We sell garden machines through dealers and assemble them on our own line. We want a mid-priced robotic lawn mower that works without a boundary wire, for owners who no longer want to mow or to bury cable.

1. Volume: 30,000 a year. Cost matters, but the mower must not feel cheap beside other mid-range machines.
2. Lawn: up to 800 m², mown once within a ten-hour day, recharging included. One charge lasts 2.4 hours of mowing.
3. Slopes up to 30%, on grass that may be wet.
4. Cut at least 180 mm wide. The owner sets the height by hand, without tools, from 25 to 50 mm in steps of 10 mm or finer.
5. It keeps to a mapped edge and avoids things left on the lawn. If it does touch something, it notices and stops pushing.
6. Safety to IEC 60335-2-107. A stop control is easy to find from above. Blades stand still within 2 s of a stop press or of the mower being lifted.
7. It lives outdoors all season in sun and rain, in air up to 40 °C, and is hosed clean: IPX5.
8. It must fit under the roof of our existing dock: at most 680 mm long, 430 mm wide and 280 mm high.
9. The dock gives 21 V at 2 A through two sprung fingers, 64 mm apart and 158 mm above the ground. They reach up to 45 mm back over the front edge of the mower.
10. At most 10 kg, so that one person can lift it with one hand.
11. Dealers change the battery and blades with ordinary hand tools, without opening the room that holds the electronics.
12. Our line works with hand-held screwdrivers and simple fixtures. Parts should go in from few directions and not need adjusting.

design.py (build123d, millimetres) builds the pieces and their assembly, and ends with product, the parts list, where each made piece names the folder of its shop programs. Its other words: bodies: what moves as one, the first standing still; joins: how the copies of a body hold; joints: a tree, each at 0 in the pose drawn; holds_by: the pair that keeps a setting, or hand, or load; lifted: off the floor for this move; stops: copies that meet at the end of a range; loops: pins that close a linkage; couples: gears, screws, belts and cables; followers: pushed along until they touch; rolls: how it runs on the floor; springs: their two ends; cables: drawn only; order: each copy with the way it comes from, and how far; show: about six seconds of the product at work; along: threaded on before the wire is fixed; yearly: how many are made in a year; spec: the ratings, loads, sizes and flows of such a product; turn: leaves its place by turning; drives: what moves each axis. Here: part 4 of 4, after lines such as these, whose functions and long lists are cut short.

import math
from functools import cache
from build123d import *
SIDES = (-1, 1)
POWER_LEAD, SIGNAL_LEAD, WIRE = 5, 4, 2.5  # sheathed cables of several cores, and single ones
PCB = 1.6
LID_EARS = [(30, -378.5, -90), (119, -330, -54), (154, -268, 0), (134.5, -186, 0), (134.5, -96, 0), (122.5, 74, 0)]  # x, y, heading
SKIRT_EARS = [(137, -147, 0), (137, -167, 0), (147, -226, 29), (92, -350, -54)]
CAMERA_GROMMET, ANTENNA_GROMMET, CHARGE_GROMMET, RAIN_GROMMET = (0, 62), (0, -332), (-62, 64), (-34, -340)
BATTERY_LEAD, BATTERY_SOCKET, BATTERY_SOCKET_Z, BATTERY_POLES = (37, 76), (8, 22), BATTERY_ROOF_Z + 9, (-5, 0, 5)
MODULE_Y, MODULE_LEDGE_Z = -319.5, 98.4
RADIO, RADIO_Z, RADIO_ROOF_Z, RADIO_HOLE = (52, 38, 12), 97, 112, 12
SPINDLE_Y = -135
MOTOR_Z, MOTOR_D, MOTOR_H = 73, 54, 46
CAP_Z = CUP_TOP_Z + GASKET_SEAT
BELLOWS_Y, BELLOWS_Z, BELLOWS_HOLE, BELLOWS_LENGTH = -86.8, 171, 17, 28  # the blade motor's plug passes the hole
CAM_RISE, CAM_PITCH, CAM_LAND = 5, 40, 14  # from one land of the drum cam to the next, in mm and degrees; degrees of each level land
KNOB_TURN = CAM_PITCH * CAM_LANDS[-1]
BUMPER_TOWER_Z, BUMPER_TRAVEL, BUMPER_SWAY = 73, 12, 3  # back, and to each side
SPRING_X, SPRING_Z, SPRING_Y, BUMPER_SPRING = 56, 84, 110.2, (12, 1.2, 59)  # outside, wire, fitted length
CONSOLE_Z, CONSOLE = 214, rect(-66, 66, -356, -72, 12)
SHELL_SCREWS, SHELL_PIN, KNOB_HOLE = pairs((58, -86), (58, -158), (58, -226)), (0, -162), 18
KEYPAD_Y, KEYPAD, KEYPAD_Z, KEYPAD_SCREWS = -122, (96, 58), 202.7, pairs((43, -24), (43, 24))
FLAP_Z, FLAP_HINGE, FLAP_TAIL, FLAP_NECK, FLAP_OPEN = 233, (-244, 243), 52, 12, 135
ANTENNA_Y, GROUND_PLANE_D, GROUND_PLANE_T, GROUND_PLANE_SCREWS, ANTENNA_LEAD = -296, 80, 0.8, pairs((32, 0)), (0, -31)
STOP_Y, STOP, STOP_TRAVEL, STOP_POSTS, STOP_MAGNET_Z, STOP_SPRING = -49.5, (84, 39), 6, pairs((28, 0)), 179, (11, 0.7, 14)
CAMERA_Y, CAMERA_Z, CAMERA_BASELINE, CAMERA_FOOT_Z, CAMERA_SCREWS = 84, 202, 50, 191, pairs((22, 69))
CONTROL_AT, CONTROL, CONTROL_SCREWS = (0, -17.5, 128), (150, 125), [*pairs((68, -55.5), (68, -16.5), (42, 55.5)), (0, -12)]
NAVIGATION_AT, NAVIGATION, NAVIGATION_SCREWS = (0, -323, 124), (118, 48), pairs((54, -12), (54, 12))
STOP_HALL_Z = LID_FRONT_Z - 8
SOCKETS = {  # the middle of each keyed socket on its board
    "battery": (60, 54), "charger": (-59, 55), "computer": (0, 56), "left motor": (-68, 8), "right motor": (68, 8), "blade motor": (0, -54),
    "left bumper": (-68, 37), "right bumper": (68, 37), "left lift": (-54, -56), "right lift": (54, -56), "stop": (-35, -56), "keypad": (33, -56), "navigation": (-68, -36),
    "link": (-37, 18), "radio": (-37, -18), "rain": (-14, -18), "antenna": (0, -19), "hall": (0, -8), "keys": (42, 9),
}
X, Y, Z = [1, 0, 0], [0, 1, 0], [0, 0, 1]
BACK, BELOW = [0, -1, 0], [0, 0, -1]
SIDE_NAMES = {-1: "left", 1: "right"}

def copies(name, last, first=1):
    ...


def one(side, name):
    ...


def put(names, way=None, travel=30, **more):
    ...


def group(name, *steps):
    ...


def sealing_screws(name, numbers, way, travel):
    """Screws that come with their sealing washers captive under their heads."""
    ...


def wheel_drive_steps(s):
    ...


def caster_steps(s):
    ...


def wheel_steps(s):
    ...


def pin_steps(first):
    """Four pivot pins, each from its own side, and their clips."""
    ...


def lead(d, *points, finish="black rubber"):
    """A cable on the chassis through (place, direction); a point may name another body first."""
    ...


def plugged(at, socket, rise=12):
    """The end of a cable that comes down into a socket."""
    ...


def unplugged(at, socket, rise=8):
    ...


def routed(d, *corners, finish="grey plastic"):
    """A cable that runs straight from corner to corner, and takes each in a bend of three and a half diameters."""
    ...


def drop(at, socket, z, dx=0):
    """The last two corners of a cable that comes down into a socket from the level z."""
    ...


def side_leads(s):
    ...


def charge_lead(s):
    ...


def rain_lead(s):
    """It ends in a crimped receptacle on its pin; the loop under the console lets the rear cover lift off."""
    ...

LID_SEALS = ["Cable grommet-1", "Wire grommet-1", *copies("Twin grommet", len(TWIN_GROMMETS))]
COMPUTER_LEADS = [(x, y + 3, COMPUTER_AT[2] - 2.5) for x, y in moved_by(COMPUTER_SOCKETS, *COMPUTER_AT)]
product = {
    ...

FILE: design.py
    "springs": [
        *[{"copy": one(s, "Bumper spring"), "from": ["chassis", [s * SPRING_X, SPRING_Y, SPRING_Z]], "to": ["bumper", [s * SPRING_X, SPRING_Y + BUMPER_SPRING[2], SPRING_Z]]} for s in SIDES],
        *[{"copy": f"Stop spring-{k + 1}", "from": ["chassis", [x, STOP_Y, CONSOLE_Z]], "to": ["stop button", [x, STOP_Y, CONSOLE_Z + STOP_SPRING[2]]]} for k, (x, _) in enumerate(STOP_POSTS)],
    ],
    "drives": [
        *[{"joint": f"{SIDE_NAMES[s]} wheel", "by": [one(s, "Wheel gearmotor"), one(s, "Gearmotor output")], "rated": 3, "peak": 6, "speed": 258} for s in SIDES],
        {"joint": "blade spindle", "by": ["Blade motor stator-1", "Blade motor rotor-1"], "rated": 0.23, "peak": 0.35, "speed": 15000},
    ],
    "rolls": {"along": Y, "wheels": [[f"{SIDE_NAMES[s]} {joint}", one(s, tyre)] for joint, tyre in (("wheel", "Wheel tread"), ("caster wheel", "Caster tyre")) for s in SIDES]},
    # Rails: the battery gives 18 V, 20 A at most; the drives' peaks and the 5 V rail add up to 13.4 A, behind a 15 A fuse and a 23 A plug.
    # The dock gives 21 V, 2 A, through the two contacts and the charge switch. It also feeds the 5 V converter and trickles up to 45 mA into the pack, so that a flat mower wakes and charges.
    # The control board makes 5 V, 3 A (computer, camera, radio, Hall sensors of the motors) and 3.3 V, 0.5 A (controller, Hall boards, keypad).
    # Each wheel motor (1.4 A rated, 3 A peak) and the blade motor (4.3 A, 6.5 A peak) has a three-phase bridge of its own and one lead for phases and Hall sensors.
    # The power key or the dock switches these rails on, and the controller holds them until it is switched off.
    # The stop, lift and bumper Hall boards have two opposed channels each, and any broken core of a lead reads as stopped, lifted or bumped.
    # Either channel of the stop button, or both casters hanging, clears a latch, and so does a controller that hangs.
    # By itself the latch opens the bridges' high sides at once, and a millisecond later shorts the phases of all three motors as their brake. Only the start key sets it again.
    # The navigation board takes the satellite antenna, the radio and the rain pins; the computer takes the camera.
    # Each lead from the top to the tub lies in a loop, so that the top lifts 120 mm while they are plugged in or pulled.
    "cables": [
        lead(POWER_LEAD, ((*BATTERY_LEAD, BATTERY_SOCKET_Z), Z), ((*BATTERY_LEAD, 141), Z), ((48.5, 56, 164), (0.58, -1, 0)), *plugged(CONTROL_AT, "battery", 12), finish="red plastic"),
        *side_leads(-1), *side_leads(1), charge_lead(-1), charge_lead(1), rain_lead(-1), rain_lead(1),
        lead(POWER_LEAD, ("deck", (0, SPINDLE_Y, MOTOR_Z + MOTOR_H), Z), ("deck", (0, SPINDLE_Y, CAP_Z + 6), Z),
             ((12, -160, 168), (0.7, -0.7, 0.25)), ((50, -150, 174), Y), ((32, -132, 173), (-1, 0, 0)), ((17, -132, 172), (-1, 0, 0)), ((0, BELLOWS_Y - BELLOWS_LENGTH, BELLOWS_Z), Y),  # a loop for the deck's travel
             ((0, BELLOWS_Y + 4, BELLOWS_Z), Y), ((0, -67, 155), BELOW), *plugged(CONTROL_AT, "blade motor", 4)),
        routed(SIGNAL_LEAD, (8, STOP_Y, STOP_HALL_Z - PCB), (8, STOP_Y, 147), (4, 18, 147), (-35, 18, 149), *drop(CONTROL_AT, "stop", 152)),
        routed(SIGNAL_LEAD, (SOCKETS["keys"][0], KEYPAD_Y + SOCKETS["keys"][1], KEYPAD_Z - 2.4), (16, KEYPAD_Y + SOCKETS["keys"][1], 198), (14, -97, 190.5), (14, -73, 190.5), (18, -71, 150),
               (16, 16, 147), (48, 16, 147), (44, -48, 152), *drop(CONTROL_AT, "keypad", 152)),
        lead(SIGNAL_LEAD, *unplugged(NAVIGATION_AT, "link", 12), ((-58, -303, 152), (-1, 0, 0)), ((-92, -270, 146), Y), ((-92, -100, 146), Y), ((-84, -64, 152), (0.5, 0.8, 0)), *plugged(CONTROL_AT, "navigation", 9), finish="grey plastic"),
        routed(SIGNAL_LEAD, COMPUTER_LEADS[1], (COMPUTER_LEADS[1][0], 60, 163), (56, 102, 150), (-16, 100, 138), *drop(CONTROL_AT, "computer", 150)),
        routed(SIGNAL_LEAD, (0, CAMERA_Y - 8, CAMERA_Z), (-16, 50, 200), (-16, 20, 208), (14, 20, 216), (8, 52, 224), (*CAMERA_GROMMET, 204), (*CAMERA_GROMMET, 151), (COMPUTER_LEADS[0][0], 22, COMPUTER_LEADS[0][2]), COMPUTER_LEADS[0], finish="black rubber"),
        routed(WIRE, (0, ANTENNA_Y - 18, CONSOLE_Z + 8), (0, ANTENNA_Y + ANTENNA_LEAD[1] - 1, CONSOLE_Z + 8), (0, ANTENNA_Y + ANTENNA_LEAD[1] - 1, 202), (*ANTENNA_GROMMET, 184), (*ANTENNA_GROMMET, 157),
               (6, -262, 154), (36, -262, 146), (22, -332, 146), *drop(NAVIGATION_AT, "antenna", 146), finish="black rubber"),
        lead(SIGNAL_LEAD, ((2, MODULE_Y + 2.5, RADIO_Z + RADIO[2]), (-0.2, -0.25, 1)), ((-7, -328.5, 120), (-0.6, -0.8, 0)), ((-9, -343, 120), (0, -1, 0)), ((-12, -355, 132), (-0.2, 0, 1)), ((-25, -349, 149), (-1, 0.6, 0)),
             *plugged(NAVIGATION_AT, "radio", 9), finish="grey plastic"),
    ],
    "order": [
        put("Chassis tub-1"),
        *wheel_drive_steps(-1), *wheel_drive_steps(1),
        put("Breather-1", Y, 45), put("Battery socket-1", BELOW, 80),
        group("height shaft", put("Height shaft-1"), put("Height shaft clip-1", [-1, 0, 0], 25)), put("@height shaft", BELOW, 160), put("Height shaft clip-2", [-1, 0, 0], 25),
        # The parallelogram keeps the hinge blocks upright and in line, so that one hand on a block and one on the cup steer the whole deck
        group("deck", put("Motor cup-1"), put(["Blade motor stator-1", "Blade motor rotor-1"], Z, 90), *sealing_screws("Blade motor", range(1, 5), BELOW, 30),
              put("Spindle seal-1", BELOW), put("Disc hub-1", BELOW), put("Hub pin-1", Y, 60), put("Cup gasket-1", Z), put("Motor cap-1", Z), put("Cap grommet-1", Z), put(copies("Cap screw", 4), Z),
              put("Deck link-1", BACK, 110), put("Deck link-2", BACK, 110), *pin_steps(5), put(copies("Hinge block", 2), BACK, 40), *pin_steps(1)),
        group("bellows", put("Cable bellows-1"), put("Bellows tie-1", in_place="tied")), put("@bellows", path=[[0, -12, 0], [0, 0, -130]]),
        put("@deck", BELOW, 160), put(copies("Hinge block screw", 2), BELOW, 70),
        put("Height cam-1", BELOW, 100), put("Cam screw-1", BELOW, 70), put("Deck shield-1", BELOW, 45), put(copies("Shield screw", 4), BELOW, 40),
        put(copies("Hall board", 4), Z, 90), put(copies("Hall board screw", 8), Z, 90),
        put(["Control board-1", "Navigation board-1"], Z, 70), put([*copies("Control board screw", len(CONTROL_SCREWS)), *copies("Navigation board screw", 4)], Z, 70),
        put("Perimeter seal-1", Z, 70),
        group("lid", put("Chassis lid-1"), put(["Hall board-5", "Vision computer-1", "Well gasket-1"], BELOW, 60), put([*copies("Hall board screw", 10, 9), *copies("Computer screw", 4)], BELOW, 60),
              put(["Thermal pad-1", "Sink gasket-1", "Keypad gasket-1"], Z, 50), put("Heat sink-1", Z, 50), put(copies("Sink screw", 4), Z, 50)),
        # The moulders glue in the magnets of flap, button, shell and magnet posts, and melt in the blade inserts, before delivery
        group("flap", put("Top flap-1"), put("Flap magnet-2", BELOW)),
        group("cover", put("Rear cover-1"), put(copies("Rain sensor pin", 2), Z), put("@flap", Z), put("Flap pin-1", [-1, 0, 0]), put("Flap pin-2", X)),
        group("button", put("Stop button-1"), put("Stop magnet-1", BELOW)),
        group("pod", put("Camera pod-1"), put("Window tape-1", Y), put("Camera window-1", Y)),
        group("shell", put("Shell-1"), put("Flap magnet-1", Z), put(["Detent plunger-1", "Detent ball-1"], Z, 45), put("Keypad board-1", BELOW, 110), put(copies("Keypad screw", 4), BELOW, 110), put("Keypad film-1", Z, 40),
              put("Ground plane-1", Z, 40), put(copies("Ground plane screw", 2), Z, 50), put("Satellite antenna-1", Z, 40),
              put(copies("Stop spring", 2), Z, 40), put("@button", Z, 55), put(copies("Stop washer", 2), BELOW, 110), put(copies("Stop screw", 2), BELOW, 120),
              put("Pod grommet-1", Z, 60), put("Stereo camera-1", Z, 60), put(copies("Camera screw", 2), Z, 70), put("Pod gasket-1", Z, 70), put("@pod", Z, 70), put(copies("Pod screw", 2), BELOW, 125),
              put(copies("Charging contact", 2), Z, 40), put(copies("Contact screw", 2), Z, 40)),
        # Shell and lid go on and come off as one top: the shell's plugs are passed through the lid, and the grommets pushed in behind them
        group("top", put("@shell"), put("@lid", BELOW, 120), put(copies("Shell screw", len(SHELL_SCREWS)), Z, 60), put(LID_SEALS, BELOW, 80)),
        put("@top", Z, 120), put([*copies("Lid screw", 2 * len(LID_EARS)), *copies("Nose screw", 2)], BELOW, 115), put("Height knob-1", Z, 65), put("Knob screw-1", Z, 60),
        put("@cover", Z, 45), put(copies("Cover screw", 4), Z, 55),
        put("Skirt-1", BELOW, 90), put(copies("Skirt screw", 2 * len(SKIRT_EARS)), BELOW, 100),
        *caster_steps(-1), *caster_steps(1),
        group("module hatch", put("Module hatch-1"), put(["Radio pad-1", "Module gasket-1"], Z)), put("Radio module-1", BELOW, 110), put("@module hatch", BELOW, 100), put(copies("Module hatch screw", 4), BELOW, 110),
        group("battery hatch", put("Battery hatch-1"), put(["Battery pad-1", "Battery gasket-1"], Z)), put("Battery-1", BELOW, 105), put("@battery hatch", BELOW, 65), put(copies("Battery hatch screw", 4), BELOW, 75),
        *[group(f"magnet post {k}", put(f"Magnet post-{k}"), put(f"Bumper magnet-{k}", Z)) for k in (1, 2)],
        group("bumper", put("Bumper bracket-1"), put("Bumper-1", BELOW, 60), put(copies("Bumper screw", 4), BELOW, 45), *[put(f"@magnet post {k}", Z, 45) for k in (1, 2)],
              put(copies("Magnet post screw", 2), BELOW)),
        put(copies("Bumper spring", 2), Y, 80), put("@bumper", Y, 140), put(copies("Bumper post", 3), BELOW, 80), put(copies("Post screw", 3), BELOW, 90),
        *wheel_steps(-1), *wheel_steps(1),
        group("disc", put("Blade disc-1"), put(copies("Blade insert", 3), BELOW), put(copies("Blade", 3), BELOW), put(copies("Blade screw", 3), BELOW)),
        put("@disc", BELOW, 60), put(copies("Disc screw", 3), BELOW, 65),
    ],
    "show": [
        {"move": {"flap": FLAP_OPEN}, "seconds": 0.6}, {"move": {"height knob": -KNOB_TURN}, "seconds": 0.7}, {"move": {"height knob": 2 * CAM_PITCH}, "seconds": 0.8}, {"move": {"flap": 0}, "seconds": 0.5},
        {"move": {"roll": 700, "blade spindle": 5400}, "seconds": 2.4, "steady": True}, {"move": {"bumper": -BUMPER_TRAVEL}, "seconds": 0.2},
        {"move": {"bumper": 0, "roll": 450, "blade spindle": 7560, "left caster.turn": 180, "right caster.turn": 180}, "seconds": 1.2}, {"move": {"stop button": -STOP_TRAVEL}, "seconds": 0.3},
    ],
    "spec": {"size": [380, 608, 250], "grams": 8700, "volts": 18, "watts": 35, "run_hours": 2.4, "ip": 45, "use": "outdoor, wet", "rpm": 2500},  # the watts are the mean draw; the rating is IPX5, with no figure for dust
}
